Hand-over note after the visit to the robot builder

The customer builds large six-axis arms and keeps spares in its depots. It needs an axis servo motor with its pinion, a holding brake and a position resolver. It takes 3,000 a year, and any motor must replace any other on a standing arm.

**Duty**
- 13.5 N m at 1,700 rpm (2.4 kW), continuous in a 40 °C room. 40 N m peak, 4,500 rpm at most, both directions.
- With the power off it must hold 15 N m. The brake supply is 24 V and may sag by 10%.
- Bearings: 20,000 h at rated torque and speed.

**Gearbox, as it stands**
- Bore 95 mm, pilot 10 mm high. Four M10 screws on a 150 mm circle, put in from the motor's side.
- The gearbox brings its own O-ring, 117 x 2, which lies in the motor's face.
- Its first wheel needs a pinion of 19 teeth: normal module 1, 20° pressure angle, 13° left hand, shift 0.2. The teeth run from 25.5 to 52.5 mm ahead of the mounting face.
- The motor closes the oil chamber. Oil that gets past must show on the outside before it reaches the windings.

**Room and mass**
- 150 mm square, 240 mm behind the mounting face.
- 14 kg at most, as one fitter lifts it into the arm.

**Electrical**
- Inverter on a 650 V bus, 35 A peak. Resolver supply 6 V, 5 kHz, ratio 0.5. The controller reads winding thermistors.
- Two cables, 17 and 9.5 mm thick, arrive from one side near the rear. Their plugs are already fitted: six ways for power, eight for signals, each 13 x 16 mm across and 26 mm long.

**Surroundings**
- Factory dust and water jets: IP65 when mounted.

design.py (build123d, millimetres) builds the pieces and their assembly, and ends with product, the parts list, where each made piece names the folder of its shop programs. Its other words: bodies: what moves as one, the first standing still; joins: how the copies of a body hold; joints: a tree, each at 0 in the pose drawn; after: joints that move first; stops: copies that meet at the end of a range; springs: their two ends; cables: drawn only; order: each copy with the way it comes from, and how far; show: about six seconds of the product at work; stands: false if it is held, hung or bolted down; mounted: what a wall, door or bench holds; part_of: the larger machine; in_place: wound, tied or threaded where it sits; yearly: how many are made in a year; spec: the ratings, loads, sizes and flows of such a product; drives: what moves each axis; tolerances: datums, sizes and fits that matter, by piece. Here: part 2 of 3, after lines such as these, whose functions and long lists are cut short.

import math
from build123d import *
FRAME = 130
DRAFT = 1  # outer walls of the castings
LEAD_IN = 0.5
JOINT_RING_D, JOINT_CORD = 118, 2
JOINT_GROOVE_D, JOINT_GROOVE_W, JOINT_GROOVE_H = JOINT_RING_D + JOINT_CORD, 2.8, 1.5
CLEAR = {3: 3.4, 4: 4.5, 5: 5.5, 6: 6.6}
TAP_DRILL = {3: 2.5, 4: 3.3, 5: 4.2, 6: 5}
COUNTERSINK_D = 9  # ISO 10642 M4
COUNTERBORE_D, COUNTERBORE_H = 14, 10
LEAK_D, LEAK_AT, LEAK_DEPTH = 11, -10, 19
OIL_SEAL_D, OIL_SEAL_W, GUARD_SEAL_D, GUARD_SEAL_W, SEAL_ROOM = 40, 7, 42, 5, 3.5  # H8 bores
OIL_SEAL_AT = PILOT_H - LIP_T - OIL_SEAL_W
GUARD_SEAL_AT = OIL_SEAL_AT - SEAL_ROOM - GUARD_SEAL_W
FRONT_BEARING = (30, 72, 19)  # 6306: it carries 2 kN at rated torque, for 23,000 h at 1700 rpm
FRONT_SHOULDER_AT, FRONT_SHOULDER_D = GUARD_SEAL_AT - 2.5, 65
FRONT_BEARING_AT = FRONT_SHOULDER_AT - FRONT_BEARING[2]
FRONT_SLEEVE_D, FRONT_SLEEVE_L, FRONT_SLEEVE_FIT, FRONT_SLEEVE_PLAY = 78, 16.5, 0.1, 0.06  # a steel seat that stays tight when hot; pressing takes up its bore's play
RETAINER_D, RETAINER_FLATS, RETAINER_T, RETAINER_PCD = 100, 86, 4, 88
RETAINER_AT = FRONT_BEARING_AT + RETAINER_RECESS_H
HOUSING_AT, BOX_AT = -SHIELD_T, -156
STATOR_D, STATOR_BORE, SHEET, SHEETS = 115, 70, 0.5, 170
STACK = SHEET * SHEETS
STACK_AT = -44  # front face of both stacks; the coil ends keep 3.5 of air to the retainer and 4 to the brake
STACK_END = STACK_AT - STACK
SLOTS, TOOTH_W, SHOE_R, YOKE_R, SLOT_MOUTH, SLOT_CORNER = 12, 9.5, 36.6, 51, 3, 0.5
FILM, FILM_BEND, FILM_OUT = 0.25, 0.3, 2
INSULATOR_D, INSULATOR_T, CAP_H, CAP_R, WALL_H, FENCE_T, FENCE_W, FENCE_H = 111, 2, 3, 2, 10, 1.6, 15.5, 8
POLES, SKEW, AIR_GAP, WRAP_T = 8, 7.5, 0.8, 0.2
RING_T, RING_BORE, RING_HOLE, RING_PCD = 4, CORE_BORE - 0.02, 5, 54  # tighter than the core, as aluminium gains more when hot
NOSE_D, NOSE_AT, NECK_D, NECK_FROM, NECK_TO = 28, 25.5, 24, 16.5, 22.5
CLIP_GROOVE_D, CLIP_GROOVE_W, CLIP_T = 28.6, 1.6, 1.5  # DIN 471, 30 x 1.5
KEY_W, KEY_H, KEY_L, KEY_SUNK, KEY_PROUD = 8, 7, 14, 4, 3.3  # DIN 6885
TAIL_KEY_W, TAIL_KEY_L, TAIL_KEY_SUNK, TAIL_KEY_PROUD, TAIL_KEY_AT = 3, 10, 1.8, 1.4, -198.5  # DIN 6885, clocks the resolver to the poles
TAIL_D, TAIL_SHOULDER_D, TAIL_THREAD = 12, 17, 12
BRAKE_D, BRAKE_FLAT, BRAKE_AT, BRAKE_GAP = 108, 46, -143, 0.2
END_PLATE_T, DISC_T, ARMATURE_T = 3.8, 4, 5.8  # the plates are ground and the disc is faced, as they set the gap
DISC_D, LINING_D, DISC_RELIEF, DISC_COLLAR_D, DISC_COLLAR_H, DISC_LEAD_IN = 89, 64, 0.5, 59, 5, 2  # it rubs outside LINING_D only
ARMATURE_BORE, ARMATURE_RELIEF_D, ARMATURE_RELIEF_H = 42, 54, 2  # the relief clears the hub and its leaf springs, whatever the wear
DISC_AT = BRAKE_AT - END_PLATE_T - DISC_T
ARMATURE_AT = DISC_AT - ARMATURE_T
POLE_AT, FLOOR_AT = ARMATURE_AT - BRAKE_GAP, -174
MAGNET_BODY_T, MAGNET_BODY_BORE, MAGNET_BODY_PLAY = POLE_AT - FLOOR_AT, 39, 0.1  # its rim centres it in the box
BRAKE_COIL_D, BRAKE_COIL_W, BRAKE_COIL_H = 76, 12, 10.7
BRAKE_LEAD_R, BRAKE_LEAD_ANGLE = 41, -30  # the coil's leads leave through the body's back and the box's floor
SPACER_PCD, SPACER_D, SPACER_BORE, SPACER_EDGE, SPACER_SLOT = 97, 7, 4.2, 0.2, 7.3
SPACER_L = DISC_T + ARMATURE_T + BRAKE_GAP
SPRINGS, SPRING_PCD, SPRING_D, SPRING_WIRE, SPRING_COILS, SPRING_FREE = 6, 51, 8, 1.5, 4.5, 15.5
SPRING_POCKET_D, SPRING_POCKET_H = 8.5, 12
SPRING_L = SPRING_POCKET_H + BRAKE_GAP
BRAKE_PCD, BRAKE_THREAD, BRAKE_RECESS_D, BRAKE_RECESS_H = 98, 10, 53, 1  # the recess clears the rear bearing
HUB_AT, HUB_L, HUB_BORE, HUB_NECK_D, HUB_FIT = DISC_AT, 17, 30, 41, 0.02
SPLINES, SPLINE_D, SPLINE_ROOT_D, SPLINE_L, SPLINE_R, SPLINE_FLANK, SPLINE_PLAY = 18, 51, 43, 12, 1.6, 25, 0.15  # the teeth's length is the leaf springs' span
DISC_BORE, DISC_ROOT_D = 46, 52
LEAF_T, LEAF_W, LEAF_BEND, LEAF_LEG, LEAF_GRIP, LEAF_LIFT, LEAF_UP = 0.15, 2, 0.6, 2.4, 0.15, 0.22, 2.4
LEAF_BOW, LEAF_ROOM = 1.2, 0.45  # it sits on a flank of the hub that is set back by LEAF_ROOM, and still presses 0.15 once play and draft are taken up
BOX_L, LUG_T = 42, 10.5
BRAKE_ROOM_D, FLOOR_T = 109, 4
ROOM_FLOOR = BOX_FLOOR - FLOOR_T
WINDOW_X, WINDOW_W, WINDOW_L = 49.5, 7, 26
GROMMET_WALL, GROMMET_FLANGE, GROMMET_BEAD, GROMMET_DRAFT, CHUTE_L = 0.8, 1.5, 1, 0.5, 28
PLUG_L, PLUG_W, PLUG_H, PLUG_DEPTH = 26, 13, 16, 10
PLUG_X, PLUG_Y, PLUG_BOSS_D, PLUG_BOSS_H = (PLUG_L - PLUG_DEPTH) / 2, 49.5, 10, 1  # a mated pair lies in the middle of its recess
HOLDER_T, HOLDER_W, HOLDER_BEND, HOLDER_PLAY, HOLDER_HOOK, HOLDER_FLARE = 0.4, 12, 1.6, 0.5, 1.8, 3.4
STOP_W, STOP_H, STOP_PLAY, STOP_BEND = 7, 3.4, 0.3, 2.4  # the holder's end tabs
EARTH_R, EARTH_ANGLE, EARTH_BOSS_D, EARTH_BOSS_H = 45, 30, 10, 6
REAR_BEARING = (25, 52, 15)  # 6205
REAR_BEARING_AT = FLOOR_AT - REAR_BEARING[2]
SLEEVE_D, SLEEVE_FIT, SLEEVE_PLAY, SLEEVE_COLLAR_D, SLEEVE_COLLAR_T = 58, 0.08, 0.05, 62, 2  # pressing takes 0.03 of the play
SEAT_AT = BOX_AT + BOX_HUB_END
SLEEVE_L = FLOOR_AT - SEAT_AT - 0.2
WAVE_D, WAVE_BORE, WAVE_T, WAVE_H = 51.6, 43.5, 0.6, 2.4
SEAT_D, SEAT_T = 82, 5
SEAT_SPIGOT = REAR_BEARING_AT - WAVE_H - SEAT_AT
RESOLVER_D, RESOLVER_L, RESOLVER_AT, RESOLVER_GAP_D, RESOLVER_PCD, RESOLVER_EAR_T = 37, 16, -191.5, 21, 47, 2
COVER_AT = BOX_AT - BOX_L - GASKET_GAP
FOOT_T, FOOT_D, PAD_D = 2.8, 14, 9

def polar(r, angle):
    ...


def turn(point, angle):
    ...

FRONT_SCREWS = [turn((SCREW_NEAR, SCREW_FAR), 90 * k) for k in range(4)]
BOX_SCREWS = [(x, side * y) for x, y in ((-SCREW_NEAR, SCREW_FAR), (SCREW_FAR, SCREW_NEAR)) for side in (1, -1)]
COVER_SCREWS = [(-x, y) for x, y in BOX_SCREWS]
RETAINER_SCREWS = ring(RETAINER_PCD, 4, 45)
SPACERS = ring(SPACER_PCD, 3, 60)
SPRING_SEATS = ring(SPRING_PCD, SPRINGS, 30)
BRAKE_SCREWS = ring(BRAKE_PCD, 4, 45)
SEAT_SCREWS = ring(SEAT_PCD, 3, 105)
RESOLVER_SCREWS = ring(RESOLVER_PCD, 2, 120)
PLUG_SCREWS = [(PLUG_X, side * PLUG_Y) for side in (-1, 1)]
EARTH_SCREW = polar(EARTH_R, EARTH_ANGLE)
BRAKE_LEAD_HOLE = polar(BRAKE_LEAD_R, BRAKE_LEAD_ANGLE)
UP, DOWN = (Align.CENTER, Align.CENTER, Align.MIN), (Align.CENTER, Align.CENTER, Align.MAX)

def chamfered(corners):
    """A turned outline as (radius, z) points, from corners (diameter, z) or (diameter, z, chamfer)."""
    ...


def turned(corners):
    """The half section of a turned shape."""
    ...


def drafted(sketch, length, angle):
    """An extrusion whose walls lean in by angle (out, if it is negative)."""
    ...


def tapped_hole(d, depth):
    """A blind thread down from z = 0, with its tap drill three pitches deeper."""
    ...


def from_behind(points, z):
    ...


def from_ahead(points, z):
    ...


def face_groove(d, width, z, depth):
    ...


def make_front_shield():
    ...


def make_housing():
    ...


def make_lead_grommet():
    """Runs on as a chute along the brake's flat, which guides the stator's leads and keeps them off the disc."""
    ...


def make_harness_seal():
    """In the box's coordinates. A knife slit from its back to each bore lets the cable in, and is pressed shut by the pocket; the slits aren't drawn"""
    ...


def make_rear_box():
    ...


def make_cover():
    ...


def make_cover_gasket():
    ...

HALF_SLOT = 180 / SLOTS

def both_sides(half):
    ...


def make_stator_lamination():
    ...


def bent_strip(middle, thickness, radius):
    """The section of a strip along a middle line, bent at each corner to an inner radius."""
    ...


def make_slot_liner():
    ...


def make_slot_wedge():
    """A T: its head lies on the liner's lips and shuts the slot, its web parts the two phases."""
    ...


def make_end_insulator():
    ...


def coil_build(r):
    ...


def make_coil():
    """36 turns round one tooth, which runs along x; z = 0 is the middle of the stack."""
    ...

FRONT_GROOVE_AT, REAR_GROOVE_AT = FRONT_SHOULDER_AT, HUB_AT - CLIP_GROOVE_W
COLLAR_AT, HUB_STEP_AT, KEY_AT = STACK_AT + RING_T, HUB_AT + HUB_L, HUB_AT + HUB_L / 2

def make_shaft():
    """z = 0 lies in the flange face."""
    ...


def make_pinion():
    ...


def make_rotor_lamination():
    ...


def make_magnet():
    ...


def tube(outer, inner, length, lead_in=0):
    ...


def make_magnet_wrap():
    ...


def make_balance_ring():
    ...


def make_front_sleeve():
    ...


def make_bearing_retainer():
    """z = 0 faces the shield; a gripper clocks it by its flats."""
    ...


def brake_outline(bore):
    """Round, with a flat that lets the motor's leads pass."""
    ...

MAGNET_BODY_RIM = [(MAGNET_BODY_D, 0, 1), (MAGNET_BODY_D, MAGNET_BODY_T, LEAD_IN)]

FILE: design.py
MAGNET_BODY_BORES = [(BRAKE_RECESS_D, 0, 0.3), (BRAKE_RECESS_D, BRAKE_RECESS_H), (MAGNET_BODY_BORE, BRAKE_RECESS_H, LEAD_IN), (MAGNET_BODY_BORE, MAGNET_BODY_T)]


def make_magnet_body():
    with BuildPart() as body:
        revolve(turned([*MAGNET_BODY_RIM, *MAGNET_BODY_BORES[::-1]]), Axis.Z)
        with Locations((BRAKE_FLAT, 0, 0)):
            Box(BRAKE_D, BRAKE_D, MAGNET_BODY_T, align=(Align.MIN, Align.CENTER, Align.MIN), mode=Mode.SUBTRACT)
        revolve(face_groove(BRAKE_COIL_D, BRAKE_COIL_W, MAGNET_BODY_T, -BRAKE_COIL_H), Axis.Z, mode=Mode.SUBTRACT)
        with Locations(BRAKE_LEAD_HOLE):
            Hole(TAP_DRILL[5] / 2, MAGNET_BODY_T)
        with Locations(*from_ahead(SPRING_SEATS, MAGNET_BODY_T)):
            Cylinder(SPRING_POCKET_D / 2, SPRING_POCKET_H, align=DOWN, mode=Mode.SUBTRACT)
        with Locations(*SPACERS):
            Hole(2, MAGNET_BODY_T)
        with Locations(*from_behind(BRAKE_SCREWS, 0)):
            add(tapped_hole(5, BRAKE_THREAD), mode=Mode.SUBTRACT)
    return body.part


def make_brake_coil():
    return tube(BRAKE_COIL_D + BRAKE_COIL_W - 0.4, BRAKE_COIL_D - BRAKE_COIL_W + 0.4, BRAKE_COIL_H - 0.5)


ARMATURE_RELIEF = [(ARMATURE_RELIEF_D, ARMATURE_T), (ARMATURE_RELIEF_D, ARMATURE_T - ARMATURE_RELIEF_H)]


def make_armature():
    with BuildPart() as armature:
        with BuildSketch():
            add(brake_outline(ARMATURE_BORE))
            with PolarLocations(SPACER_PCD / 2 + 5, len(SPACERS), 60):  # it slides on the spacers
                SlotCenterToCenter(10, SPACER_SLOT, mode=Mode.SUBTRACT)
        extrude(amount=ARMATURE_T)
        revolve(turned([(0, ARMATURE_T), *ARMATURE_RELIEF, (0, ARMATURE_T - ARMATURE_RELIEF_H)]), Axis.Z, mode=Mode.SUBTRACT)
    return armature.part


def make_end_plate():
    with BuildPart() as plate:
        extrude(brake_outline(LINING_D), END_PLATE_T)
        with Locations(*from_ahead(SPACERS, END_PLATE_T)):
            CounterSinkHole(CLEAR[4] / 2, COUNTERSINK_D / 2, END_PLATE_T, 90)
    return plate.part


def make_brake_spacer():
    return tube(SPACER_D, SPACER_BORE, SPACER_L, SPACER_EDGE)


def make_brake_spring():
    return tube(SPRING_D, SPRING_D - 2 * SPRING_WIRE, SPRING_L)


SPLINE_CENTRE = SPLINE_ROOT_D / 2 + SPLINE_R
LEAF_ANGLES = (60, 180, 300)
LEAF_SHIFT = polar(LEAF_ROOM / math.sin(math.radians(2 * SPLINE_FLANK)), 180 - SPLINE_FLANK)  # a gap that is moved along one flank sets the other back


def on_flank(up, off, side=1):
    """A point beside the spline gap on the x axis: up its flank from the root arc, and off the flank into the gap."""
    x, y = turn((up, side * (SPLINE_R - off)), side * SPLINE_FLANK)
    return SPLINE_CENTRE + x, y


def spline_gap(play=0):
    with BuildSketch() as gap:
        with BuildLine():
            Polyline(on_flank(0, play, -1), on_flank(6, play, -1), on_flank(6, play), on_flank(0, play))
            ThreePointArc(on_flank(0, play), (SPLINE_ROOT_D / 2 + play, 0), on_flank(0, play, -1))
        make_face()
    return gap.sketch


HUB_RIM = [(HUB_NECK_D, HUB_L, LEAD_IN), (HUB_NECK_D, SPLINE_L), (SPLINE_D, SPLINE_L), (SPLINE_D, 0, LEAD_IN)]
HUB_BORES = [(HUB_BORE, HUB_L, 0.8), (HUB_BORE, 0, 0.3)]


def make_brake_hub():
    with BuildPart() as hub:
        revolve(turned([*HUB_RIM, *HUB_BORES[::-1]]), Axis.Z)
        with BuildSketch():
            with PolarLocations(0, SPLINES):
                add(spline_gap())
            with PolarLocations(0, len(LEAF_ANGLES), LEAF_ANGLES[0]):
                add(Pos(*LEAF_SHIFT) * spline_gap())
            Rectangle(HUB_BORE / 2 + KEY_PROUD, KEY_W, align=(Align.MIN, Align.CENTER))
        extrude(amount=HUB_L, mode=Mode.SUBTRACT)
    return hub.part


def disc_bore():
    """All gaps are alike, so the disc goes on in any position."""
    with BuildSketch() as bore:
        Circle(DISC_ROOT_D / 2)
        with PolarLocations(0, SPLINES):
            add(spline_gap(SPLINE_PLAY), mode=Mode.SUBTRACT)
        Circle(DISC_BORE / 2)
    return bore.sketch


def make_friction_disc(stock=0):
    """z = 0 faces the armature; the collar lengthens the spline, and leads the hub in."""
    top, web = DISC_T + DISC_COLLAR_H, DISC_T - DISC_RELIEF
    with BuildPart() as disc:
        revolve(turned([(0, DISC_RELIEF), (LINING_D - 0.1, DISC_RELIEF), (LINING_D, -stock), (DISC_D, -stock), (DISC_D - 0.2, DISC_T + stock), (LINING_D, DISC_T + stock), (LINING_D - 0.1, web),
                        (DISC_COLLAR_D + 0.4, web), (DISC_COLLAR_D, top), (DISC_ROOT_D + 2, top), (DISC_BORE - 2, top - DISC_LEAD_IN), (0, top - DISC_LEAD_IN)]), Axis.Z)
        add(drafted(Pos(0, 0, DISC_RELIEF) * disc_bore(), top, -DRAFT), mode=Mode.SUBTRACT)
    return disc.part


LEAF_LINE = both_sides([(-LEAF_LEG, -SPLINE_L / 2 - LEAF_T / 2 + LEAF_GRIP), (LEAF_LIFT, -SPLINE_L / 2 - LEAF_LIFT - LEAF_T / 2), (LEAF_BOW - LEAF_T / 2, 0)])


def make_leaf_spring():
    """Clips over both ends of a hub tooth; x = 0 is the tooth's flank."""
    with BuildPart() as leaf:
        extrude(bent_strip(LEAF_LINE, LEAF_T, LEAF_BEND), LEAF_W, dir=(0, 0, 1))
    return leaf.part


# ---------------------------------------------------------------- Rear bearing and resolver

SLEEVE_RIM = [(SLEEVE_D + SLEEVE_FIT, SLEEVE_L, LEAD_IN), (SLEEVE_D + SLEEVE_FIT, SLEEVE_COLLAR_T), (SLEEVE_COLLAR_D, SLEEVE_COLLAR_T), (SLEEVE_COLLAR_D, 0)]
SLEEVE_BORE = [(REAR_BEARING[1] + SLEEVE_PLAY, SLEEVE_L, 0.3), (REAR_BEARING[1] + SLEEVE_PLAY, 0, LEAD_IN)]


def make_bearing_sleeve():
    with BuildPart() as sleeve:
        revolve(turned([*SLEEVE_RIM, *SLEEVE_BORE[::-1]]), Axis.Z)
    return sleeve.part


SEAT_RIM = [(REAR_BEARING[1] - 0.02, SEAT_SPIGOT, 0.3), (REAR_BEARING[1] - 0.02, 0), (SEAT_D, 0, LEAD_IN), (SEAT_D, -SEAT_T, LEAD_IN)]
SEAT_BORE = [(RESOLVER_D + 0.04, SEAT_SPIGOT, 0.3), (RESOLVER_D + 0.04, -SEAT_T, LEAD_IN)]


def make_resolver_seat():
    with BuildPart() as seat:
        revolve(turned([*SEAT_RIM, *SEAT_BORE[::-1]]), Axis.Z)
        with Locations(*SEAT_SCREWS):
            Hole(CLEAR[4] / 2, SEAT_T)
        with Locations(*RESOLVER_SCREWS):
            Hole(1.5, SEAT_T)
    return seat.part


BUTTON_HEADS = {3: (5.7, 1.65, 2), 5: (9.5, 2.75, 3)}  # across, high, key
PLUG_LIFT = HOLDER_T + BUTTON_HEADS[3][1]  # the plug lies on the head of its holder's screw
HOLDER_SIDE, HOLDER_KNEE = PLUG_W / 2 + HOLDER_PLAY + HOLDER_T / 2, PLUG_LIFT + PLUG_H - 1
HOLDER_WAIST = HOLDER_KNEE + 2.5
HOLDER_LINE = both_sides([(HOLDER_WAIST + HOLDER_FLARE, HOLDER_HOOK - HOLDER_FLARE - HOLDER_SIDE), (HOLDER_WAIST, HOLDER_HOOK - HOLDER_SIDE), (HOLDER_KNEE, -HOLDER_SIDE), (HOLDER_T / 2, -HOLDER_SIDE)])
STOP_SIDE = PLUG_L / 2 + STOP_PLAY + HOLDER_T / 2
STOP_LINE = both_sides([(STOP_H, -STOP_SIDE), (HOLDER_T / 2, -STOP_SIDE)])


def make_plug_holder():
    """A spring clip that opens toward +x: two arms hook over the plug, and two tabs stop its ends. The plug is lifted out on its leads to be mated, and pressed back in."""
    with BuildPart() as holder:
        extrude(bent_strip(HOLDER_LINE, HOLDER_T, HOLDER_BEND), HOLDER_W, dir=(0, 0, 1))
        extrude(Plane.XZ.shift_origin((0, 0, HOLDER_W / 2)) * bent_strip(STOP_LINE, HOLDER_T, STOP_BEND), STOP_W / 2, both=True)
        with Locations(Location((HOLDER_T, 0, HOLDER_W / 2), (0, 90, 0))):
            Hole(CLEAR[3] / 2, HOLDER_T)
    return holder.part


# ---------------------------------------------------------------- Bought parts

CAP_HEADS = {4: (7, 4, 3), 5: (8.5, 5, 4), 6: (10, 6, 5)}  # across, high, key
PAN_HEADS = {3: (5.6, 2.4), 4: (8, 3.1), 5: (9.5, 3.7)}


def shank(d, length):
    return [(d, -length, 0.12 * d), (0, -length)]


def key_socket(key, top, depth):
    with BuildPart() as socket:
        with BuildSketch(Plane.XY.offset(top)):
            RegularPolygon(key / 2, 6, major_radius=False)
        extrude(amount=-depth)
    return socket.part


def make_cap_screw(d, length):
    across, high, key = CAP_HEADS[d]
    with BuildPart() as screw:
        revolve(turned([(0, high), (across, high, 0.08 * d), (across, 0), (d, 0), *shank(d, length)]), Axis.Z)
        add(key_socket(key, high, 0.55 * high), mode=Mode.SUBTRACT)
    return screw.part


def make_countersunk_screw(length):
    with BuildPart() as screw:
        revolve(turned([(0, 0), (8.96, 0), (4, -2.48), *shank(4, length)]), Axis.Z)
        add(key_socket(2.5, 0, 1.76), mode=Mode.SUBTRACT)
    return screw.part


def domed_screw(d, length, across, high, rim, top):
    with BuildPart() as screw:
        with BuildSketch(Plane.XZ):
            with BuildLine():
                Polyline(*chamfered([(across, rim), (across, 0), (d, 0), *shank(d, length), (0, high), (top, high)]))
                RadiusArc((top / 2, high), (across / 2, rim), 0.55 * across)
            make_face()
        revolve(axis=Axis.Z)
    return screw.part


def make_button_screw(d, length):
    across, high, key = BUTTON_HEADS[d]
    with BuildPart() as screw:
        add(domed_screw(d, length, across, high, 0.08 * d, key + 0.16 * d))
        add(key_socket(key, high, 0.6 * high), mode=Mode.SUBTRACT)
    return screw.part


def make_pan_screw(d, length):
    across, high = PAN_HEADS[d]
    with BuildPart() as screw:
        add(domed_screw(d, length, across, high, 0.45 * high, 0.6 * across))
        with BuildSketch(Plane.XY.offset(high)):
            Rectangle(0.52 * across, 0.2 * d)
            Rectangle(0.2 * d, 0.52 * across)
        extrude(amount=-0.55 * high, mode=Mode.SUBTRACT)
    return screw.part


LOCK_WASHER_T, TAIL_WASHER_T, EARTH_WASHER_T = 1.6, 2, 0.5


def make_lock_washer():
    with BuildPart() as washer:
        add(tube(9.9, 6.1, LOCK_WASHER_T))
        Box(0.6, 6, LOCK_WASHER_T, align=(Align.CENTER, Align.MAX, Align.MIN), mode=Mode.SUBTRACT)
    return washer.part


def make_inner_ring(bore, outside, width):
    return tube(bore + 0.32 * (outside - bore), bore, width, 0.3)


def make_outer_ring(bore, outside, width):
    """With the balls and both seals, which lie a little below the faces."""
    inner, land = bore + 0.32 * (outside - bore) + 0.1, outside - 0.28 * (outside - bore)
    with BuildPart() as outer:
        revolve(turned([(inner, 0.4), (land, 0.4), (land, 0), (outside, 0, 0.6), (outside, width, 0.6), (land, width), (land, width - 0.4), (inner, width - 0.4)]), Axis.Z)
    return outer.part


def make_shaft_seal(outside, width):
    """The open side, with the garter spring, faces +z."""
    r, h = NOSE_D / 2, (outside - NOSE_D) / 2
    case = [(0.93, 0), (1, 0.1), (1, 0.9), (0.93, 1), (0.76, 1), (0.72, 0.95), (0.72, 0.28)]
    lip = [(0.3, 0.28), (0.25, 0.42), (0.3, 0.56), (0.3, 0.76), (0.36, 0.8), (0.36, 0.88), (0.3, 0.95), (0.23, 0.95), (0, 0.72), (0.205, 0.28), (0.22, 0)]
    with BuildPart() as seal:
        with BuildSketch(Plane.XZ):
            with BuildLine():
                Polyline(*[(r + a * h, b * width) for a, b in case], *[(r + a * OIL_SEAL_W, b * width) for a, b in lip], close=True)
            make_face()
            with Locations((r + 0.34 * OIL_SEAL_W, 0.66 * width)):
                Circle(0.07 * width)
        revolve(axis=Axis.Z)
    return seal.part


def make_joint_ring():
    with BuildPart() as o_ring:
        Torus((JOINT_RING_D + JOINT_CORD) / 2, JOINT_CORD / 2)
    return o_ring.part


def make_circlip():
    inner, lug, back, gap, wide, eye = CLIP_GROOVE_D / 2, 5, 3.5, 4.2, 4, 2
    across = (gap + wide) / 2
    with BuildPart() as clip:
        with BuildSketch() as flat:
            with Locations((0, 0.2 * back)):
                Circle(inner + 0.8 * back)
            with Locations((-across, -0.6 * inner), (across, -0.6 * inner)):
                Rectangle(wide, inner + lug, align=(Align.CENTER, Align.MAX))
            Circle(inner + lug, mode=Mode.INTERSECT)
            Circle(inner, mode=Mode.SUBTRACT)
            Rectangle(gap, inner + 2 * lug, align=(Align.CENTER, Align.MAX), mode=Mode.SUBTRACT)
            fillet(flat.vertices(), 0.15 * back)
            down = math.sqrt((inner + lug - eye) ** 2 - across**2)
            with Locations((-across, -down), (across, -down)):
                Circle(eye / 2, mode=Mode.SUBTRACT)
        extrude(amount=CLIP_T)
    return clip.part


def make_key(width, height, length):
    with BuildPart() as key:
        with BuildSketch():
            SlotOverall(length, width)
        extrude(amount=height)
        chamfer(key.faces().filter_by(Axis.Z).edges(), 0.2)
    return key.part


def make_wave_washer():
    wave = (WAVE_H - WAVE_T) / 2
    crests = lambda d: Edge.make_spline([(*polar(d / 2, a), wave + wave * math.cos(math.radians(3 * a))) for a in range(0, 360, 10)], periodic=True)
    with BuildPart() as washer:
        extrude(Face.make_surface_from_curves(crests(WAVE_BORE), crests(WAVE_D)), amount=WAVE_T, dir=(0, 0, 1))
    return washer.part


RESOLVER_EARS_AT = SEAT_AT - SEAT_T


def make_resolver_stator():
    """z = 0 is the face of its flange; the slots let it be turned for timing."""
    with BuildPart() as stator:
        with BuildSketch():
            Circle(RESOLVER_PCD / 2 + 4)
            with Locations(*RESOLVER_SCREWS):
                SlotOverall(8, CLEAR[3], rotation=30, mode=Mode.SUBTRACT)
        extrude(amount=-RESOLVER_EAR_T)
        with Locations((0, 0, RESOLVER_AT - RESOLVER_EARS_AT)):
            Cylinder(RESOLVER_D / 2, RESOLVER_L, align=DOWN)
            Hole(RESOLVER_GAP_D / 2 + 0.3, RESOLVER_L)
    return stator.part


def make_resolver_rotor():
    with BuildPart() as rotor:
        add(tube(RESOLVER_GAP_D, TAIL_D, RESOLVER_L, 0.3))
        Box(TAIL_D / 2 + TAIL_KEY_PROUD, TAIL_KEY_W, RESOLVER_L, align=(Align.MIN, Align.CENTER, Align.MIN), mode=Mode.SUBTRACT)
    return rotor.part


def plug_pins(count):
    """Where the contacts lie, as (y, z): two upright rows, side by side."""
    tiers = count // 2
    return [(y, (k + 0.5) * (PLUG_H - 1) / tiers + 0.5) for k in range(tiers) for y in (-2.6, 2.6)]


def make_plug(count):
    """Lies on z = 0; the mouth faces -x, and the leads enter at +x. Each contact stands in a chamber of its own, and one square chamber keys the plug."""
    pins, chamber = plug_pins(count), 24 / count
    with BuildPart() as plug:
        Box(PLUG_L, PLUG_W, PLUG_H, align=UP)
        with BuildSketch(Plane.YZ.offset(-PLUG_L / 2)):
            with Locations(*pins):
                Circle(chamber / 2)
            with Locations(pins[0]):
                RectangleRounded(chamber, chamber, 0.3)
        extrude(amount=PLUG_DEPTH, mode=Mode.SUBTRACT)
        with BuildSketch(Plane.YZ.offset(PLUG_DEPTH - PLUG_L / 2)):
            with Locations(*pins):
                Circle(chamber / 4)
        extrude(amount=3 - PLUG_DEPTH)
    return plug.part


TERMINAL_T, TERMINAL_NECK, TERMINAL_BARREL, TERMINAL_SLEEVE_L = 0.8, 7.8, 4, 10.5


def make_earth_terminal():
    with BuildPart() as terminal:
        with BuildSketch():
            Circle(4.25)
            Rectangle(TERMINAL_NECK - 0.2, 0.85 * TERMINAL_BARREL, align=(Align.MIN, Align.CENTER))
            Circle(2.15, mode=Mode.SUBTRACT)
        extrude(amount=TERMINAL_T)
        with BuildSketch(Plane.YZ.offset(TERMINAL_NECK - 0.8)):
            with Locations((0, TERMINAL_BARREL / 2)):
                Circle(TERMINAL_BARREL / 2)
                Circle(TERMINAL_BARREL / 2 - TERMINAL_T, mode=Mode.SUBTRACT)
        extrude(amount=4.8)
    return terminal.part


def make_earth_sleeve():
    with BuildPart() as sleeve:
        with BuildSketch(Plane.YZ.offset(TERMINAL_NECK)):
            with Locations((0, TERMINAL_BARREL / 2)):
                Circle(2.45)
                Circle(TERMINAL_BARREL / 2 + 0.03, mode=Mode.SUBTRACT)
        extrude(amount=TERMINAL_SLEEVE_L)
    return sleeve.part


THERMISTOR_L, THERMISTOR_W, THERMISTOR_T = 5, 3, 1.6


def make_thermistor():
    with BuildPart() as thermistor:
        Box(THERMISTOR_W, THERMISTOR_L, THERMISTOR_T, align=UP)
        fillet(thermistor.edges().filter_by(Axis.Z), 1)
    return thermistor.part


LABEL_SIDE, LABEL_T, LABEL_AT = 50, 0.2, -130


def make_warning_label():
    """A triangle whose tip points along -y; its print isn't drawn."""
    with BuildPart() as label:
        with BuildSketch() as sign:
            RegularPolygon(LABEL_SIDE / math.sqrt(3), 3, rotation=-90)
            fillet(sign.vertices(), 3)
        extrude(amount=LABEL_T)
    return label.part


SIGHT_D, SIGHT_H, SIGHT_WALL = LEAK_D + 0.18, 8, 1.2


def make_sight_plug():
    body, bore = LEAK_D - 0.4, SIGHT_D - 2 * SIGHT_WALL
    ribs = [corner for z in (7, 4.5, 2) for corner in ((body, z), (SIGHT_D, z), (SIGHT_D, z - 0.8), (body, z - 1.8))]
    with BuildPart() as plug:
        revolve(turned([(0, SIGHT_H), (body, SIGHT_H), *ribs, (body, 0), (bore, 0), (bore, SIGHT_H - SIGHT_WALL), (0, SIGHT_H - SIGHT_WALL)]), Axis.Z)
    return plug.part


# ---------------------------------------------------------------- Assembly

AXIS_HEIGHT = FRAME / 2
MOTOR = Plane((0, 0, AXIS_HEIGHT), x_dir=(0, 1, 0), z_dir=(1, 0, 0)).location


def at(station, angle=0, place=(0, 0)):
    return MOTOR * Pos(*place, station) * Rot(0, 0, angle)


def behind(station, angle=0, place=(0, 0)):
    return at(station, angle, place) * Rot(180, 0, 0)


def point(x, y, station):
    return [round(v, 3) for v in (station, x, y + AXIS_HEIGHT)]


HOLDER_AT = BOX_AT + ROOM_FLOOR - PLUG_BOSS_H
HOLDER_PLACE = Rot(0, -90, 0) * Pos(0, 0, -HOLDER_W / 2)
PLUG_AT = HOLDER_AT - PLUG_LIFT
EARTH_AT, EARTH_TURN = BOX_AT + ROOM_FLOOR - EARTH_BOSS_H, -84
THERMISTOR_R, THERMISTOR_COILS = 39.6, (0, 1, SLOTS - 1)  # one coil of each phase
THERMISTOR_AT = STACK_END - CAP_H - coil_build(THERMISTOR_R)
LEAF_PLACE = Pos(*LEAF_SHIFT) * Plane((*on_flank(LEAF_UP - LEAF_W / 2, 0), SPLINE_L / 2), x_dir=(*turn((0, -1), SPLINE_FLANK), 0), z_dir=(*turn((1, 0), SPLINE_FLANK), 0)).location
PACK = SHEETS // 2


def pole_angle(row, k):
    return 360 * k / POLES + SKEW * (0.5 - row)


if __name__ == "__main__":
    stator_lamination, rotor_lamination, slot_liner, coil, magnet = make_stator_lamination(), make_rotor_lamination(), make_slot_liner(), make_coil(), make_magnet()
    insulator, balance_ring, joint_ring, circlip, leaf_spring = make_end_insulator(), make_balance_ring(), make_joint_ring(), make_circlip(), make_leaf_spring()
    spacer, spring, lock_washer, cover_screw = make_brake_spacer(), make_brake_spring(), make_lock_washer(), make_pan_screw(5, 12)
    frame_screw, brake_screw, seat_screw = make_cap_screw(6, 25), make_cap_screw(5, 12), make_cap_screw(4, 12)
    retainer_screw, spacer_screw, small_screw = make_countersunk_screw(12), make_countersunk_screw(25), make_pan_screw(3, 8)
    holder, holder_screw, slot_wedge, thermistor = make_plug_holder(), make_button_screw(3, 5), make_slot_wedge(), make_thermistor()
    assembly = Compound(children=[
        at(0) * make_front_shield(),  # Front shield-1
        at(HOUSING_AT) * make_housing(),  # Housing-1
        at(BOX_AT) * make_rear_box(),  # Rear box-1
        at(COVER_AT) * make_cover(),  # Cover-1
        at(COVER_AT) * make_cover_gasket(),  # Cover gasket-1
        at(BOX_AT) * make_harness_seal(),  # Harness seal-1
        at(HOUSING_AT + JOINT_GROOVE_H / 2) * joint_ring,  # Joint ring-1
        at(BOX_AT - JOINT_GROOVE_H / 2) * joint_ring,  # Joint ring-2
        *[at(-COUNTERBORE_H, 0, p) * lock_washer for p in FRONT_SCREWS],  # Lock washer
        *[at(LOCK_WASHER_T - COUNTERBORE_H, 0, p) * frame_screw for p in FRONT_SCREWS],  # Shield screw
        *[behind(BOX_AT - LUG_T, 0, p) * frame_screw for p in BOX_SCREWS],  # Box screw
        *[behind(COVER_AT - FOOT_T, 0, p) * cover_screw for p in COVER_SCREWS],  # Cover screw
        at(LEAK_AT, 0, (0, FRAME / 2 - LEAK_DEPTH)) * Rot(-90, 0, 0) * make_sight_plug(),  # Sight plug-1
        at(LABEL_AT, 0, (0, FRAME / 2)) * Rot(-90, 0, 0) * make_warning_label(),  # Warning label-1
        at(OIL_SEAL_AT) * make_shaft_seal(OIL_SEAL_D, OIL_SEAL_W),  # Oil seal-1
        at(GUARD_SEAL_AT) * make_shaft_seal(GUARD_SEAL_D, GUARD_SEAL_W),  # Guard seal-1
        at(FRONT_SHOULDER_AT - FRONT_SLEEVE_L) * make_front_sleeve(),  # Front sleeve-1
        at(FRONT_BEARING_AT) * make_outer_ring(*FRONT_BEARING),  # Front bearing outer-1
        at(FRONT_BEARING_AT) * make_inner_ring(*FRONT_BEARING),  # Front bearing inner-1
        behind(RETAINER_AT) * make_bearing_retainer(),  # Bearing retainer-1
        *[behind(RETAINER_AT - RETAINER_T, 0, p) * retainer_screw for p in RETAINER_SCREWS],  # Retainer screw
        *[at(STACK_AT - SHEET * (k + 1)) * stator_lamination for k in range(SHEETS)],  # Stator lamination
        at(STACK_AT) * insulator,  # End insulator-1
        behind(STACK_END) * insulator,  # End insulator-2
        *[at(STACK_END - FILM_OUT, HALF_SLOT * (2 * k + 1)) * slot_liner for k in range(SLOTS)],  # Slot liner
        *[at(STACK_AT - STACK / 2, 2 * HALF_SLOT * k) * coil for k in range(SLOTS)],  # Coil
        *[at(STACK_END - FILM_OUT, HALF_SLOT * (2 * k + 1)) * slot_wedge for k in range(SLOTS)],  # Slot wedge
        *[at(THERMISTOR_AT, 2 * HALF_SLOT * k) * Pos(THERMISTOR_R, 0) * Rot(0, 180 + HALF_SLOT, 0) * thermistor for k in THERMISTOR_COILS],  # Thermistor
        at(0) * make_shaft(),  # Shaft-1
        at(NOSE_AT) * make_pinion(),  # Pinion-1
        at(STACK_AT) * balance_ring,  # Balance ring-1
        at(STACK_END - RING_T) * balance_ring,  # Balance ring-2
        *[(at(STACK_AT - SHEET * (k + 1)) if k < PACK else behind(STACK_AT - SHEET * k)) * rotor_lamination for k in range(SHEETS)],  # Rotor lamination
        *[at(STACK_AT - STACK / 2 * (row + 1), pole_angle(row, k)) * magnet for row in (0, 1) for k in range(POLES)],  # Magnet
        at(STACK_END - RING_T / 2) * make_magnet_wrap(),  # Magnet wrap-1
        at(FRONT_GROOVE_AT) * circlip,  # Circlip-1
        at(HUB_AT - CLIP_T) * circlip,  # Circlip-2
        at(KEY_AT, 0, (HUB_BORE / 2 - KEY_SUNK, 0)) * Rot(0, 90, 0) * make_key(KEY_W, KEY_H, KEY_L),  # Key-1
        at(TAIL_KEY_AT, 0, (TAIL_D / 2 - TAIL_KEY_SUNK, 0)) * Rot(0, 90, 0) * make_key(TAIL_KEY_W, TAIL_KEY_W, TAIL_KEY_L),  # Resolver key-1
        at(HUB_AT) * make_brake_hub(),  # Brake hub-1
        *[at(HUB_AT, angle) * LEAF_PLACE * leaf_spring for angle in LEAF_ANGLES],  # Leaf spring
        at(DISC_AT) * make_friction_disc(),  # Friction disc-1
        at(BRAKE_AT - END_PLATE_T) * make_end_plate(),  # End plate-1

        at(ARMATURE_AT) * make_armature(),  # Armature-1
        at(FLOOR_AT) * make_magnet_body(),  # Magnet body-1
        at(POLE_AT - BRAKE_COIL_H) * make_brake_coil(),  # Brake coil-1
        *[at(POLE_AT - SPRING_POCKET_H, 0, p) * spring for p in SPRING_SEATS],  # Brake spring
        *[at(POLE_AT, 0, p) * spacer for p in SPACERS],  # Brake spacer
        *[at(BRAKE_AT, 0, p) * spacer_screw for p in SPACERS],  # Spacer screw
        *[behind(FLOOR_AT - FLOOR_T, 0, p) * brake_screw for p in BRAKE_SCREWS],  # Brake screw
        at(SEAT_AT) * make_bearing_sleeve(),  # Bearing sleeve-1
        at(REAR_BEARING_AT) * make_outer_ring(*REAR_BEARING),  # Rear bearing outer-1
        at(REAR_BEARING_AT) * make_inner_ring(*REAR_BEARING),  # Rear bearing inner-1
        at(REAR_BEARING_AT - WAVE_H) * make_wave_washer(),  # Wave washer-1
        at(SEAT_AT) * make_resolver_seat(),  # Resolver seat-1
        *[behind(SEAT_AT - SEAT_T, 0, p) * seat_screw for p in SEAT_SCREWS],  # Seat screw
        at(RESOLVER_EARS_AT) * make_resolver_stator(),  # Resolver stator-1
        at(RESOLVER_AT - RESOLVER_L) * make_resolver_rotor(),  # Resolver rotor-1
        *[behind(RESOLVER_EARS_AT - RESOLVER_EAR_T, 0, p) * small_screw for p in RESOLVER_SCREWS],  # Resolver screw
        behind(RESOLVER_AT - RESOLVER_L) * tube(15, 5.3, TAIL_WASHER_T),  # Tail washer-1
        behind(RESOLVER_AT - RESOLVER_L - TAIL_WASHER_T) * make_button_screw(5, 12),  # Tail screw-1
        at(FLOOR_AT, 0, (WINDOW_X, 0)) * make_lead_grommet(),  # Lead grommet-1
        *[behind(HOLDER_AT, 0, p) * HOLDER_PLACE * holder for p in PLUG_SCREWS],  # Plug holder
        *[behind(HOLDER_AT - HOLDER_T, 0, p) * holder_screw for p in PLUG_SCREWS],  # Holder screw
        behind(PLUG_AT, 0, (PLUG_X, -PLUG_Y)) * make_plug(6),  # Power plug-1
        behind(PLUG_AT, 0, (PLUG_X, PLUG_Y)) * make_plug(8),  # Signal plug-1
        behind(EARTH_AT, EARTH_TURN, EARTH_SCREW) * make_earth_terminal(),  # Earth terminal-1
        behind(EARTH_AT, EARTH_TURN, EARTH_SCREW) * make_earth_sleeve(),  # Earth sleeve-1
        behind(EARTH_AT - TERMINAL_T, 0, EARTH_SCREW) * tube(8, 4.3, EARTH_WASHER_T),  # Earth washer-1
        behind(EARTH_AT - TERMINAL_T - EARTH_WASHER_T, 0, EARTH_SCREW) * make_pan_screw(4, 8),  # Earth screw-1
    ])


# ---------------------------------------------------------------- Leads

BACK = (0, 0, -1)
OUTER_LANE, INNER_LANE = WINDOW_X + 1, WINDOW_X - 1.5
CHUTE_AT = FLOOR_AT + CHUTE_L
SERVICE_LOOP = 7  # the leads arch this far above their contacts, so that a plug lifts 25 out of its holder


def lead(d, finish, *stops):
    """A wire through (x, y, station, heading) in the motor's own axes."""
    return {"d": d, "finish": finish, "through": [["frame", point(x, y, z), [round(v, 3) for v in (way[2], way[0], way[1])]] for x, y, z, way in stops]}


def around(r, angle, station, way=1):
    return (*polar(r, angle), station, (*polar(way, angle + 90), 0))


def coil_top(r):
    return STACK_END - CAP_H - coil_build(r)


def link(r, first, last):
    """The wire that runs on, in a glass sleeve, from one coil to the next of its phase."""
    way, start, end = math.copysign(1, last - first), 2 * HALF_SLOT * first, 2 * HALF_SLOT * last
    count = 2 * abs(last - first)
    return lead(1.6, "#d9cf9e plastic", around(r, start + 2 * way, coil_top(r) - 0.6, way), *[around(r, start + (end - start) * k / count, coil_top(r) - 0.9, way) for k in range(1, count)],
                around(r, end - 2 * way, coil_top(r) - 0.6, way))


def into_plug(side, pin):
    """Along the wall to a contact of the power plug (side -1) or the signal plug (side 1)."""
    beside, high = plug_pins(6 if side < 0 else 8)[pin]
    return [around(PLUG_Y + 4 + 0.9 * side * beside, side * 52, PLUG_AT - high, side), (PLUG_X + PLUG_L / 2, side * PLUG_Y + beside, PLUG_AT - high, (-1, 0, 0))]


def to_plug(x, y, side, pin, bend):
    """Through the chute, and in an arch to a plug."""
    rest = into_plug(side, pin)
    crest = rest[0][2] - SERVICE_LOOP
    return [(x, y, CHUTE_AT - 2, BACK), (x, y, FLOOR_AT, BACK), (x, y, crest + bend, BACK), (x, y + side * bend, crest, (0, side, 0)), *rest]


def phase_lead(finish, start, y, pin):
    heading = Vector(OUTER_LANE - start[0], y - start[1]).normalized()
    knee = Vector(OUTER_LANE, y) - heading * 7.5
    z = coil_top(math.hypot(*start)) - 1.2
    run = [(knee.X, knee.Y, STACK_END - WALL_H - 1.4, tuple(heading))] if abs(start[1]) > 10 else []
    return lead(2.4, finish, (*start, z, tuple(heading)), *run, *to_plug(OUTER_LANE, y, -1, pin, 8))


def brake_lead(finish, aside, pin):
    """Out of the back of the coil, and in a loop to the power plug."""
    x, y = polar(BRAKE_LEAD_R, BRAKE_LEAD_ANGLE + aside)
    rest = into_plug(-1, pin)
    return lead(1.4, finish, (x, y, POLE_AT - BRAKE_COIL_H, BACK), (x, y, FLOOR_AT - FLOOR_T - 2, BACK), (*polar(44.5 + aside, -17), PLUG_AT - 7, (0.2, 0.5, -0.8)),
                around(45 + aside, -27, PLUG_AT - 15, -1), *rest)


def thermistor_end(coil, way):
    """Where a lead leaves a bead, toward rising (way 1) or falling angles."""
    angle = 2 * HALF_SLOT * coil
    return (*turn((THERMISTOR_R, way * THERMISTOR_L / 2), angle), THERMISTOR_AT - THERMISTOR_T / 2, (*turn((0, way), angle), 0))


def into_thermistor(coil, way):
    *place, heading = thermistor_end(coil, way)
    return (*place, tuple(-v for v in heading))


def resolver_pair(finish, tier):
    """A twisted pair, drawn as one lead that ends between its two contacts"""
    z, angle = PLUG_AT - plug_pins(8)[2 * tier][1], 8 * tier - 16
    high = RESOLVER_AT - RESOLVER_L + 3
    return lead(1.8, finish, (*polar(RESOLVER_D / 2, angle), high, (*polar(1, angle), 0)), (*polar(28, angle), high, (*polar(1, angle), 0)), around(53 - 3 * tier, 26, z / 4 + 3 * high / 4),
                around(53.5, 54, z), (PLUG_X + PLUG_L / 2, PLUG_Y, z, (-1, 0, 0)))


EARTH_HEADING = polar(1, EARTH_TURN)
PHASE_LEADS = [phase_lead("grey silicone", polar(44, -29), -7, 0), phase_lead("brown silicone", (42.5, -1.6), -1.8, 2), phase_lead("black silicone", polar(44, 29), 7, 4)]
COIL_LINKS = [link(r, first + step * k, first + step * (k + 1)) for r, first, step in ((42.5, 1, 3), (44.5, 11, -3), (46.5, 0, 3)) for k in range(3)]
STAR_LINKS = [link(39.5, 2, 9), link(39.5, 10, 9)]
EARTH_LEAD = lead(2.4, "#9bb52a silicone", *[(*[p + h * (TERMINAL_NECK + along) for p, h in zip(EARTH_SCREW, EARTH_HEADING)], EARTH_AT - TERMINAL_BARREL / 2, (*EARTH_HEADING, 0)) for along in (4, TERMINAL_SLEEVE_L)],
                  (43.5, -5, EARTH_AT - 7, (0.1, -0.7, -0.7)), around(44, -30, PLUG_AT - 20.5, -1), *into_plug(-1, 5))
BRAKE_LEADS = [brake_lead("red silicone", -1, 1), brake_lead("blue silicone", 1, 3)]
THERMISTOR_LEADS = [
    lead(1, "white ptfe", thermistor_end(0, 1), (43, 5.5, THERMISTOR_AT - 3.5, (0.8, 0, -0.6)), *to_plug(INNER_LANE, 2, 1, 1, 5)),
    lead(1, "white ptfe", thermistor_end(0, -1), into_thermistor(-1, 1)),
    lead(1, "white ptfe", thermistor_end(-1, -1), (*polar(37.5, -38), THERMISTOR_AT - 3, BACK), around(37, -28, THERMISTOR_AT - 5), around(37, 0, THERMISTOR_AT - 4), around(38, 17, THERMISTOR_AT - 2), into_thermistor(1, -1)),
    lead(1, "white ptfe", thermistor_end(1, 1), (*polar(40, 38), THERMISTOR_AT - 3, BACK), around(40.5, 30, THERMISTOR_AT - 5.5, -1), (43, 12, THERMISTOR_AT - 5.5, (0.5, -0.85, 0)), *to_plug(INNER_LANE, 4, 1, 0, 5))]
RESOLVER_PAIRS = [resolver_pair(finish, tier) for tier, finish in enumerate(("red ptfe", "yellow ptfe", "blue ptfe"), 1)]

# ---------------------------------------------------------------- Product

FRONT, REAR = [1, 0, 0], [-1, 0, 0]
PAINT = "#d3d7d8 paint"
JOURNAL_BAND = [-0.008, 0.001]  # k5
FRONT_BEARING_NAME = "deep-groove ball bearing 6306-2RS, 30 x 72 x 19, C 26.7 kN"
RESOLVER_NAME = "frameless resolver size 15, one speed, 6 V 5 kHz, ratio 0.5, bore 12 with keyway"
TERMINAL_NAME = "crimp ring terminal M4, blue, 1.5-2.5 mm2, polycarbonate sleeve for 120 C"


def copies(name, count):
    return [f"{name}-{k + 1}" for k in range(count)]


def made(folder, material, finish, **more):
    return {"folder": folder, "material": material, "finish": finish, **more}


def bought(name, material, finish, grams, **more):
    return {"bought": name, "material": material, "finish": finish, "grams": grams, **more}


def held(d, z, size, **more):
    """A round face about the shaft's axis, with its band on the size as drawn."""
    return {"at": [0, 0, z], "d": round(d, 3), "size": size, **more}


def put(names, way=None, travel=None):
    step = {"put": [names] if isinstance(names, str) else names}
    return {**step, "from": way, "travel": travel} if way else step


def stacked(name, sheets):
    """A pack: the strip comes coated with bonding varnish, and the sheets are stacked on a keyed mandrel, pressed and baked."""
    return {"group": name, "steps": [put(sheets[0]), *[put(sheet, REAR, 5) for sheet in sheets[1:]]]}


def outward(angle):
    return [0, *[round(v, 4) for v in polar(1, angle)]]


STATOR_SHEETS, ROTOR_SHEETS = copies("Stator lamination", SHEETS), copies("Rotor lamination", SHEETS)
COILS, LINERS, MAGNETS, LEAVES = copies("Coil", SLOTS), copies("Slot liner", SLOTS), copies("Magnet", 2 * POLES), copies("Leaf spring", len(LEAF_ANGLES))
WEDGES, THERMISTORS = copies("Slot wedge", SLOTS), copies("Thermistor", len(THERMISTOR_COILS))

product = {
    "name": "Robot servo motor with pinion, 13.5 N m",
    "yearly": 3000,
    "part_of": "six-axis industrial robot",
    "stands": False,
    "mounted": ["Front shield-1"],
    "pieces": {
        "Front shield": made("front_shield", "aluminium A356", PAINT),
        "Housing": made("housing", "aluminium 6063-T6", PAINT),
        "Rear box": made("rear_box", "aluminium A356", PAINT),
        "Cover": made("cover", "aluminium A380", PAINT),
        "Cover gasket": made("cover_gasket", "foam", "grey rubber"),  # closed-cell silicone sponge, 0.1 MPa at a quarter's squeeze, too soft to bow the cover
        "Harness seal": made("harness_seal", "rubber NBR", "#2c3338 rubber"),
        "Front sleeve": made("front_sleeve", "steel C45", "steel"),
        "Bearing retainer": made("bearing_retainer", "structural steel S355", "zinc steel"),
        "Stator lamination": made("stator_lamination", "electrical steel M400-50A", "steel"),
        "End insulator": made("end_insulator", "PPS-GF40", "#3f7d3a plastic"),
        "Slot liner": made("slot_liner", "PET", "#efe9d5 plastic", flexible=True),  # NMN laminate, class F (155 C): polyester film faced with aramid paper on both sides
        "Slot wedge": made("slot_wedge", "PPS-GF40", "#b9a36a plastic"),
        "Shaft": made("shaft", "alloy steel 42CrMo4", "bright steel"),
        "Pinion": made("pinion", "case-hardening steel 16MnCr5", "bright steel"),
        "Balance ring": made("balance_ring", "aluminium 6061-T6", "aluminium"),
        "Rotor lamination": made("rotor_lamination", "electrical steel M400-50A", "steel"),
        "Brake hub": made("brake_hub", "steel C45", "blackened steel"),
        "Leaf spring": made("leaf_spring", "stainless spring steel 301", "stainless steel", flexible=True),
        "Friction disc": made("friction_disc", "bakelite", "#4a3b2c plastic"),  # a fibre-filled phenolic brake lining with a static friction of 0.4 or more
        "End plate": made("end_plate", "mild steel S235", "steel"),
        "Armature": made("armature", "mild steel S235", "steel"),
        "Magnet body": made("magnet_body", "mild steel S235", "zinc steel"),
        "Brake spring": made("brake_spring", "spring steel", "spring steel"),
        "Brake spacer": made("brake_spacer", "free-cutting steel 11SMnPb30", "steel"),
        "Bearing sleeve": made("bearing_sleeve", "steel C45", "steel"),
        "Resolver seat": made("resolver_seat", "aluminium 6061-T6", "aluminium"),
        "Plug holder": made("plug_holder", "stainless spring steel 301", "stainless steel", flexible=True),
        "Lead grommet": made("lead_grommet", "silicone", "black rubber"),
        "Coil": bought("enamelled copper winding wire 1.12, grade 2, class H, 36 turns", "copper", "copper", 68),  # needle-wound in place, 35 mm2 of copper in 68; each coil is drawn as one solid
        "Brake coil": bought("self-bonding enamelled copper wire 0.4, 580 turns, coil 24 V 30 W", "copper", "copper", 155),  # drawn as one solid
        "Magnet": bought("NdFeB arc magnet N40UH, 42.5 x 20.2 x 4.5, nickel-plated, unmagnetised", "neodymium", "nickel", 28),
        "Magnet wrap": bought("glass banding tape 0.2, resin-impregnated", "glass fibre tape", "#d9cf9e plastic", 7),
        "Thermistor": bought("PTC thermistor 145 C, bead of a triplet DIN 44082", "ceramic", "blue plastic", 0.08),
        "Front bearing outer": bought(FRONT_BEARING_NAME, "bearing steel 100Cr6", "steel", 255),
        "Front bearing inner": bought(FRONT_BEARING_NAME, "bearing steel 100Cr6", "steel", 95),
        "Rear bearing outer": {"bought": "BEARING 6205"},
        "Rear bearing inner": {"bought": "BEARING 6205"},
        "Oil seal": bought("rotary shaft seal 28 x 40 x 7, type A, FKM", "rubber FKM", "#5a3a2a rubber", 10),
        "Guard seal": bought("rotary shaft seal 28 x 42 x 5, type A, FKM", "rubber FKM", "#5a3a2a rubber", 8),  # no oil reaches it: both lips are greased, and its open side is packed with 0.6 cm3 of polyurea grease for 160 C
        "Joint ring": {"bought": "ORING 118x2", "material": "rubber NBR"},
        "Sight plug": bought("clear ribbed push-in hole plug 11", "PA12", "clear", 0.4),
        "Warning label": bought("self-adhesive hot-surface warning sign ISO 7010 W017, side 50, polyester, for 150 C", "PET", "#f9c80e plastic", 0.3),
        "Circlip": bought("shaft circlip DIN 471 30 x 1.5, groove 28.6 x 1.6", "spring steel", "blackened spring steel", 3.2),
        "Key": bought("parallel key DIN6885 A 8 x 7 x 14, steel C45", "steel C45", "bright steel", 5.4),
        "Resolver key": bought("parallel key DIN6885 A 3 x 3 x 10, steel C45", "steel C45", "bright steel", 0.65),
        "Wave washer": bought("wave spring washer for bearing 6205, 51.6 x 43.5 x 0.6, free height 3.6, 100 N at 2.4", "spring steel", "bright steel", 2.85, flexible=True),
        "Resolver stator": bought(RESOLVER_NAME, "laminated steel and copper", "stainless steel", 75),
        "Resolver rotor": bought(RESOLVER_NAME, "laminated steel and copper", "steel", 25),
        "Power plug": bought("keyed power connector, 6 contacts in separate chambers, 1000 V 32 A, free-hanging", "PA6 V0", "#e9e4d4 plastic", 12),
        "Signal plug": bought("keyed signal connector, 8 contacts, 60 V 3 A, free-hanging", "PA6 V0", "black plastic", 9),
        "Earth terminal": bought(TERMINAL_NAME, "copper, tinned", "tin", 0.74),
        "Earth sleeve": bought(TERMINAL_NAME, "PC V0", "blue plastic", 0.09),
        "Lock washer": bought("spring lock washer M6, DIN 7980, square section, 6.1 x 9.9 x 1.6", "spring steel", "zinc steel", 0.6),
        "Tail washer": bought("heavy washer DIN 7349 M5, 5.3 x 15 x 2, zinc steel", "steel", "zinc steel", 2.4),
        "Earth washer": bought("serrated lock washer DIN 6798 A4.3, 4.3 x 8 x 0.5", "spring steel", "zinc steel", 0.14),  # drawn without its teeth
        # Every screw without a lock washer is set with medium threadlocker.
        "Shield screw": {"bought": "ISO4762 M6x25", "finish": "zinc steel"},
        "Box screw": {"bought": "ISO4762 M6x25", "finish": "zinc steel"},
        "Cover screw": {"bought": "ISO7045 M5x12", "finish": "zinc steel"},
        "Tail screw": {"bought": "ISO7380 M5x12", "finish": "zinc steel"},
        "Retainer screw": {"bought": "ISO10642 M4x12"},
        "Spacer screw": {"bought": "ISO10642 M4x25"},
        "Brake screw": {"bought": "ISO4762 M5x12"},
        "Seat screw": {"bought": "ISO4762 M4x12"},
        "Resolver screw": {"bought": "ISO7045 M3x8"},
        "Holder screw": {"bought": "ISO7380 M3x5"},
        "Earth screw": {"bought": "ISO7045 M4x8"},
    },
    "bodies": {
        "frame": ["Front shield-1", "Housing-1", "Rear box-1"],
        "rotor": ["Shaft-1", "Pinion-1", *copies("Balance ring", 2), *ROTOR_SHEETS, *MAGNETS, "Magnet wrap-1", *copies("Circlip", 2), "Key-1", "Resolver key-1", "Brake hub-1", *LEAVES,
                  "Friction disc-1", "Front bearing inner-1", "Rear bearing inner-1", "Resolver rotor-1", "Tail washer-1", "Tail screw-1"],  # the released disc floats along its spline
        "armature": ["Armature-1"],
    },
    "joins": [
        *[[a, b, "glue"] for sheets in (STATOR_SHEETS, ROTOR_SHEETS[:PACK], ROTOR_SHEETS[PACK:]) for a, b in zip(sheets, sheets[1:])],  # baked bonding varnish
        *[[sheet, "Housing-1", "press"] for sheet in STATOR_SHEETS],  # shrunk in
        *[[sheet, "Shaft-1", "press"] for sheet in ROTOR_SHEETS],
        *[[name, f"End insulator-{k}", "glue"] for name in COILS for k in (1, 2)],  # impregnating varnish
        *[[liner, name, "glue"] for others in (COILS, WEDGES) for liner, name in zip(LINERS, others)],
        *[[name, COILS[k], "glue"] for name, k in zip(THERMISTORS, THERMISTOR_COILS)],
        ["End insulator-1", STATOR_SHEETS[0], "glue"], ["End insulator-2", STATOR_SHEETS[-1], "glue"],
        *[[name, ROTOR_SHEETS[SHEETS // 4 + SHEETS // 2 * (k // POLES)], "glue"] for k, name in enumerate(MAGNETS)],  # epoxy on every sheet of the row
        *[["Magnet wrap-1", name, "glue"] for name in MAGNETS + copies("Balance ring", 2)],
        *[[name, "Shaft-1", "press"] for name in ("Pinion-1", "Balance ring-1", "Balance ring-2", "Brake hub-1", "Front bearing inner-1", "Rear bearing inner-1")],
        *[[name, "Shaft-1", "snap"] for name in copies("Circlip", 2)],
        *[[name, "Brake hub-1", "clamp"] for name in LEAVES],
        *[[name, "Front shield-1", "press"] for name in ("Oil seal-1", "Guard seal-1", "Front sleeve-1", "Sight plug-1")],
        ["Bearing sleeve-1", "Rear box-1", "press"],
        ["Lead grommet-1", "Rear box-1", "snap"],
        ["Plug holder-1", "Power plug-1", "snap"], ["Plug holder-2", "Signal plug-1", "snap"],
        ["Cover gasket-1", "Cover-1", "glue"], ["Warning label-1", "Housing-1", "glue"],  # their self-adhesive backs
        ["Brake coil-1", "Magnet body-1", "glue"],  # potted
    ],
    "joints": [
        # The brake coil draws the armature back, and the springs return it.
        {"name": "brake", "type": "slide", "on": "frame", "moves": "armature", "at": point(0, 0, ARMATURE_AT), "axis": REAR, "range": [0, BRAKE_GAP]},
        {"name": "rotor", "type": "hinge", "on": "frame", "moves": "rotor", "at": point(0, 0, FRONT_SHOULDER_AT), "axis": FRONT, "after": {"brake": BRAKE_GAP}},
    ],
    "stops": [{"joint": "brake", "at": 0, "between": ["Armature-1", "Friction disc-1"]}, {"joint": "brake", "at": BRAKE_GAP, "between": ["Armature-1", "Magnet body-1"]}],
    "springs": [{"copy": f"Brake spring-{k + 1}", "from": ["frame", point(*p, POLE_AT - SPRING_POCKET_H)], "to": ["armature", point(*p, ARMATURE_AT)]} for k, p in enumerate(SPRING_SEATS)],
    "drives": [{"joint": "rotor", "by": ["Coil-1", "Magnet-1"], "rated": 13.5, "peak": 40, "speed": 4500 * 6, "brake": True}],
    # All supplies come from the robot's controller, with their fuses. Its two cables enter through the lobes, where the harness seal closes round them and grips them.
    # Motor: inverter on a 650 V bus, 9.4 A rated, 31 A peak, which it limits and guards; three 1.5 mm2 leads to the power plug; four coils in series a phase, in star, by sleeved links.
    # Earth: a 1.5 mm2 lead from the power plug to a screw of its own in the rear box.
    # Brake: the controller's brake output, 24 V 1.3 A; two leads to the power plug. A stop cuts inverter and brake current, and the springs hold.
    # Resolver: the arm's measurement board, 6 V 5 kHz 50 mA; three twisted pairs (excitation, sine, cosine) to the signal plug.
    # Thermistors: the controller's 2.5 V sensing input; three in series, one on each phase, with two leads to the signal plug.
    "cables": [*PHASE_LEADS, *COIL_LINKS, *STAR_LINKS, EARTH_LEAD, *BRAKE_LEADS, *THERMISTOR_LEADS, *RESOLVER_PAIRS],
    "order": [
        stacked("stator pack", STATOR_SHEETS), stacked("front pack", ROTOR_SHEETS[:PACK]), stacked("rear pack", ROTOR_SHEETS[PACK:]),
        {"group": "stator", "steps": [
            put("@stator pack"), put("End insulator-1", FRONT, 10), put("End insulator-2", REAR, 10), put(LINERS, REAR, 110),
            {"put": COILS, "in_place": "wound"}, put(WEDGES, REAR, 110), put(THERMISTORS, REAR, 10)]},  # then dipped in varnish and baked
        {"group": "shield", "steps": [
            put("Front shield-1"), put("Front sleeve-1", REAR, 25), put("Oil seal-1", REAR, 45), put("Guard seal-1", REAR, 35), put("Sight plug-1", [0, 0, 1], 25), put("Joint ring-1", REAR, 15)]},
        {"group": "rotor", "steps": [
            put("Shaft-1"), put("Pinion-1", FRONT, 35), put("Balance ring-1", REAR, 175), put("@front pack", REAR, 170), put("@rear pack", REAR, 130), put("Balance ring-2", REAR, 85),
            *[put(name, outward(pole_angle(k // POLES, k)), 10) for k, name in enumerate(MAGNETS)],
            {"put": ["Magnet wrap-1"], "in_place": "wound"},
            put(["Key-1", "Resolver key-1"], outward(0), 35), put("Brake hub-1", REAR, 80), put("Circlip-2", REAR, 60),
            *[put(name, outward(angle + SPLINE_FLANK), 10) for name, angle in zip(LEAVES, LEAF_ANGLES)],
            put("Bearing retainer-1", FRONT, 90), put(["Front bearing outer-1", "Front bearing inner-1"], FRONT, 85), put("Circlip-1", FRONT, 70),
            put("@shield", FRONT, 85), put(copies("Retainer screw", 4), REAR, 15)]},  # the rotor is magnetised only once these screws are in
        {"group": "brake", "steps": [
            put("Magnet body-1"), put("Brake coil-1", FRONT, 15), put(copies("Brake spring", SPRINGS), FRONT, 15), put(copies("Brake spacer", 3), FRONT, 10),
            put("Armature-1", FRONT, 15), put("Friction disc-1", FRONT, 10), put("End plate-1", FRONT, 10), put(copies("Spacer screw", 3), FRONT, 30)]},  # on a mandrel: the springs then hold the disc centred
        {"group": "box", "steps": [
            put("Rear box-1"), put("Bearing sleeve-1", REAR, 30), put("@brake", FRONT, 25), put(copies("Brake screw", 4), REAR, 35), put("Lead grommet-1", REAR, 55),
            put(copies("Plug holder", 2), REAR, 25), put(copies("Holder screw", 2), REAR, 30),
            put(["Earth terminal-1", "Earth sleeve-1"], REAR, 30), put("Earth washer-1", REAR, 30), put("Earth screw-1", REAR, 35),
            put(["Rear bearing outer-1", "Rear bearing inner-1"], REAR, 25), put("Wave washer-1", REAR, 15), put("Resolver seat-1", REAR, 15), put(copies("Seat screw", 3), REAR, 20),
            put("Joint ring-2", FRONT, 35)]},
        {"group": "lid", "steps": [put("Cover-1"), put("Cover gasket-1", FRONT, 15)]},
        {"group": "frame", "steps": [put("Housing-1"), put("@stator", REAR, 130)]},
        # The rotor is the base: it stands with the shaft's nose on a tube anvil, bore 22.5, that passes over the pinion.
        put("@rotor"), put("@frame", REAR, 195),  # a centre in the shaft's tail keeps the stator off the rotor
        put(copies("Lock washer", 4), FRONT, 15), put(copies("Shield screw", 4), FRONT, 40),
        # The stator's leads are drawn through the chute while the box stands off. A tube round the centre presses on the rear bearing's inner ring,
        # which centres the shaft 7 before the hub meets the disc; the shaft is turned with its anvil until the spline enters. The brake needs no power for it.
        # The press force, 6 kN at most, goes down the shaft into the anvil; the shield hangs free, so the front bearing takes none of it.
        put("@box", REAR, 70), put(copies("Box screw", 4), REAR, 60),
        put(["Resolver stator-1", "Resolver rotor-1"], REAR, 20), put(copies("Resolver screw", 2), REAR, 20), put("Tail washer-1", REAR, 10), put("Tail screw-1", REAR, 20),
        put(["Power plug-1", "Signal plug-1"], REAR, 35),  # crimped on once the leads are through the grommet
        put("Harness seal-1", REAR, 30), put("@lid", REAR, 25), put(copies("Cover screw", 4), REAR, 25),
        put("Warning label-1", [0, 0, 1], 10),
    ],
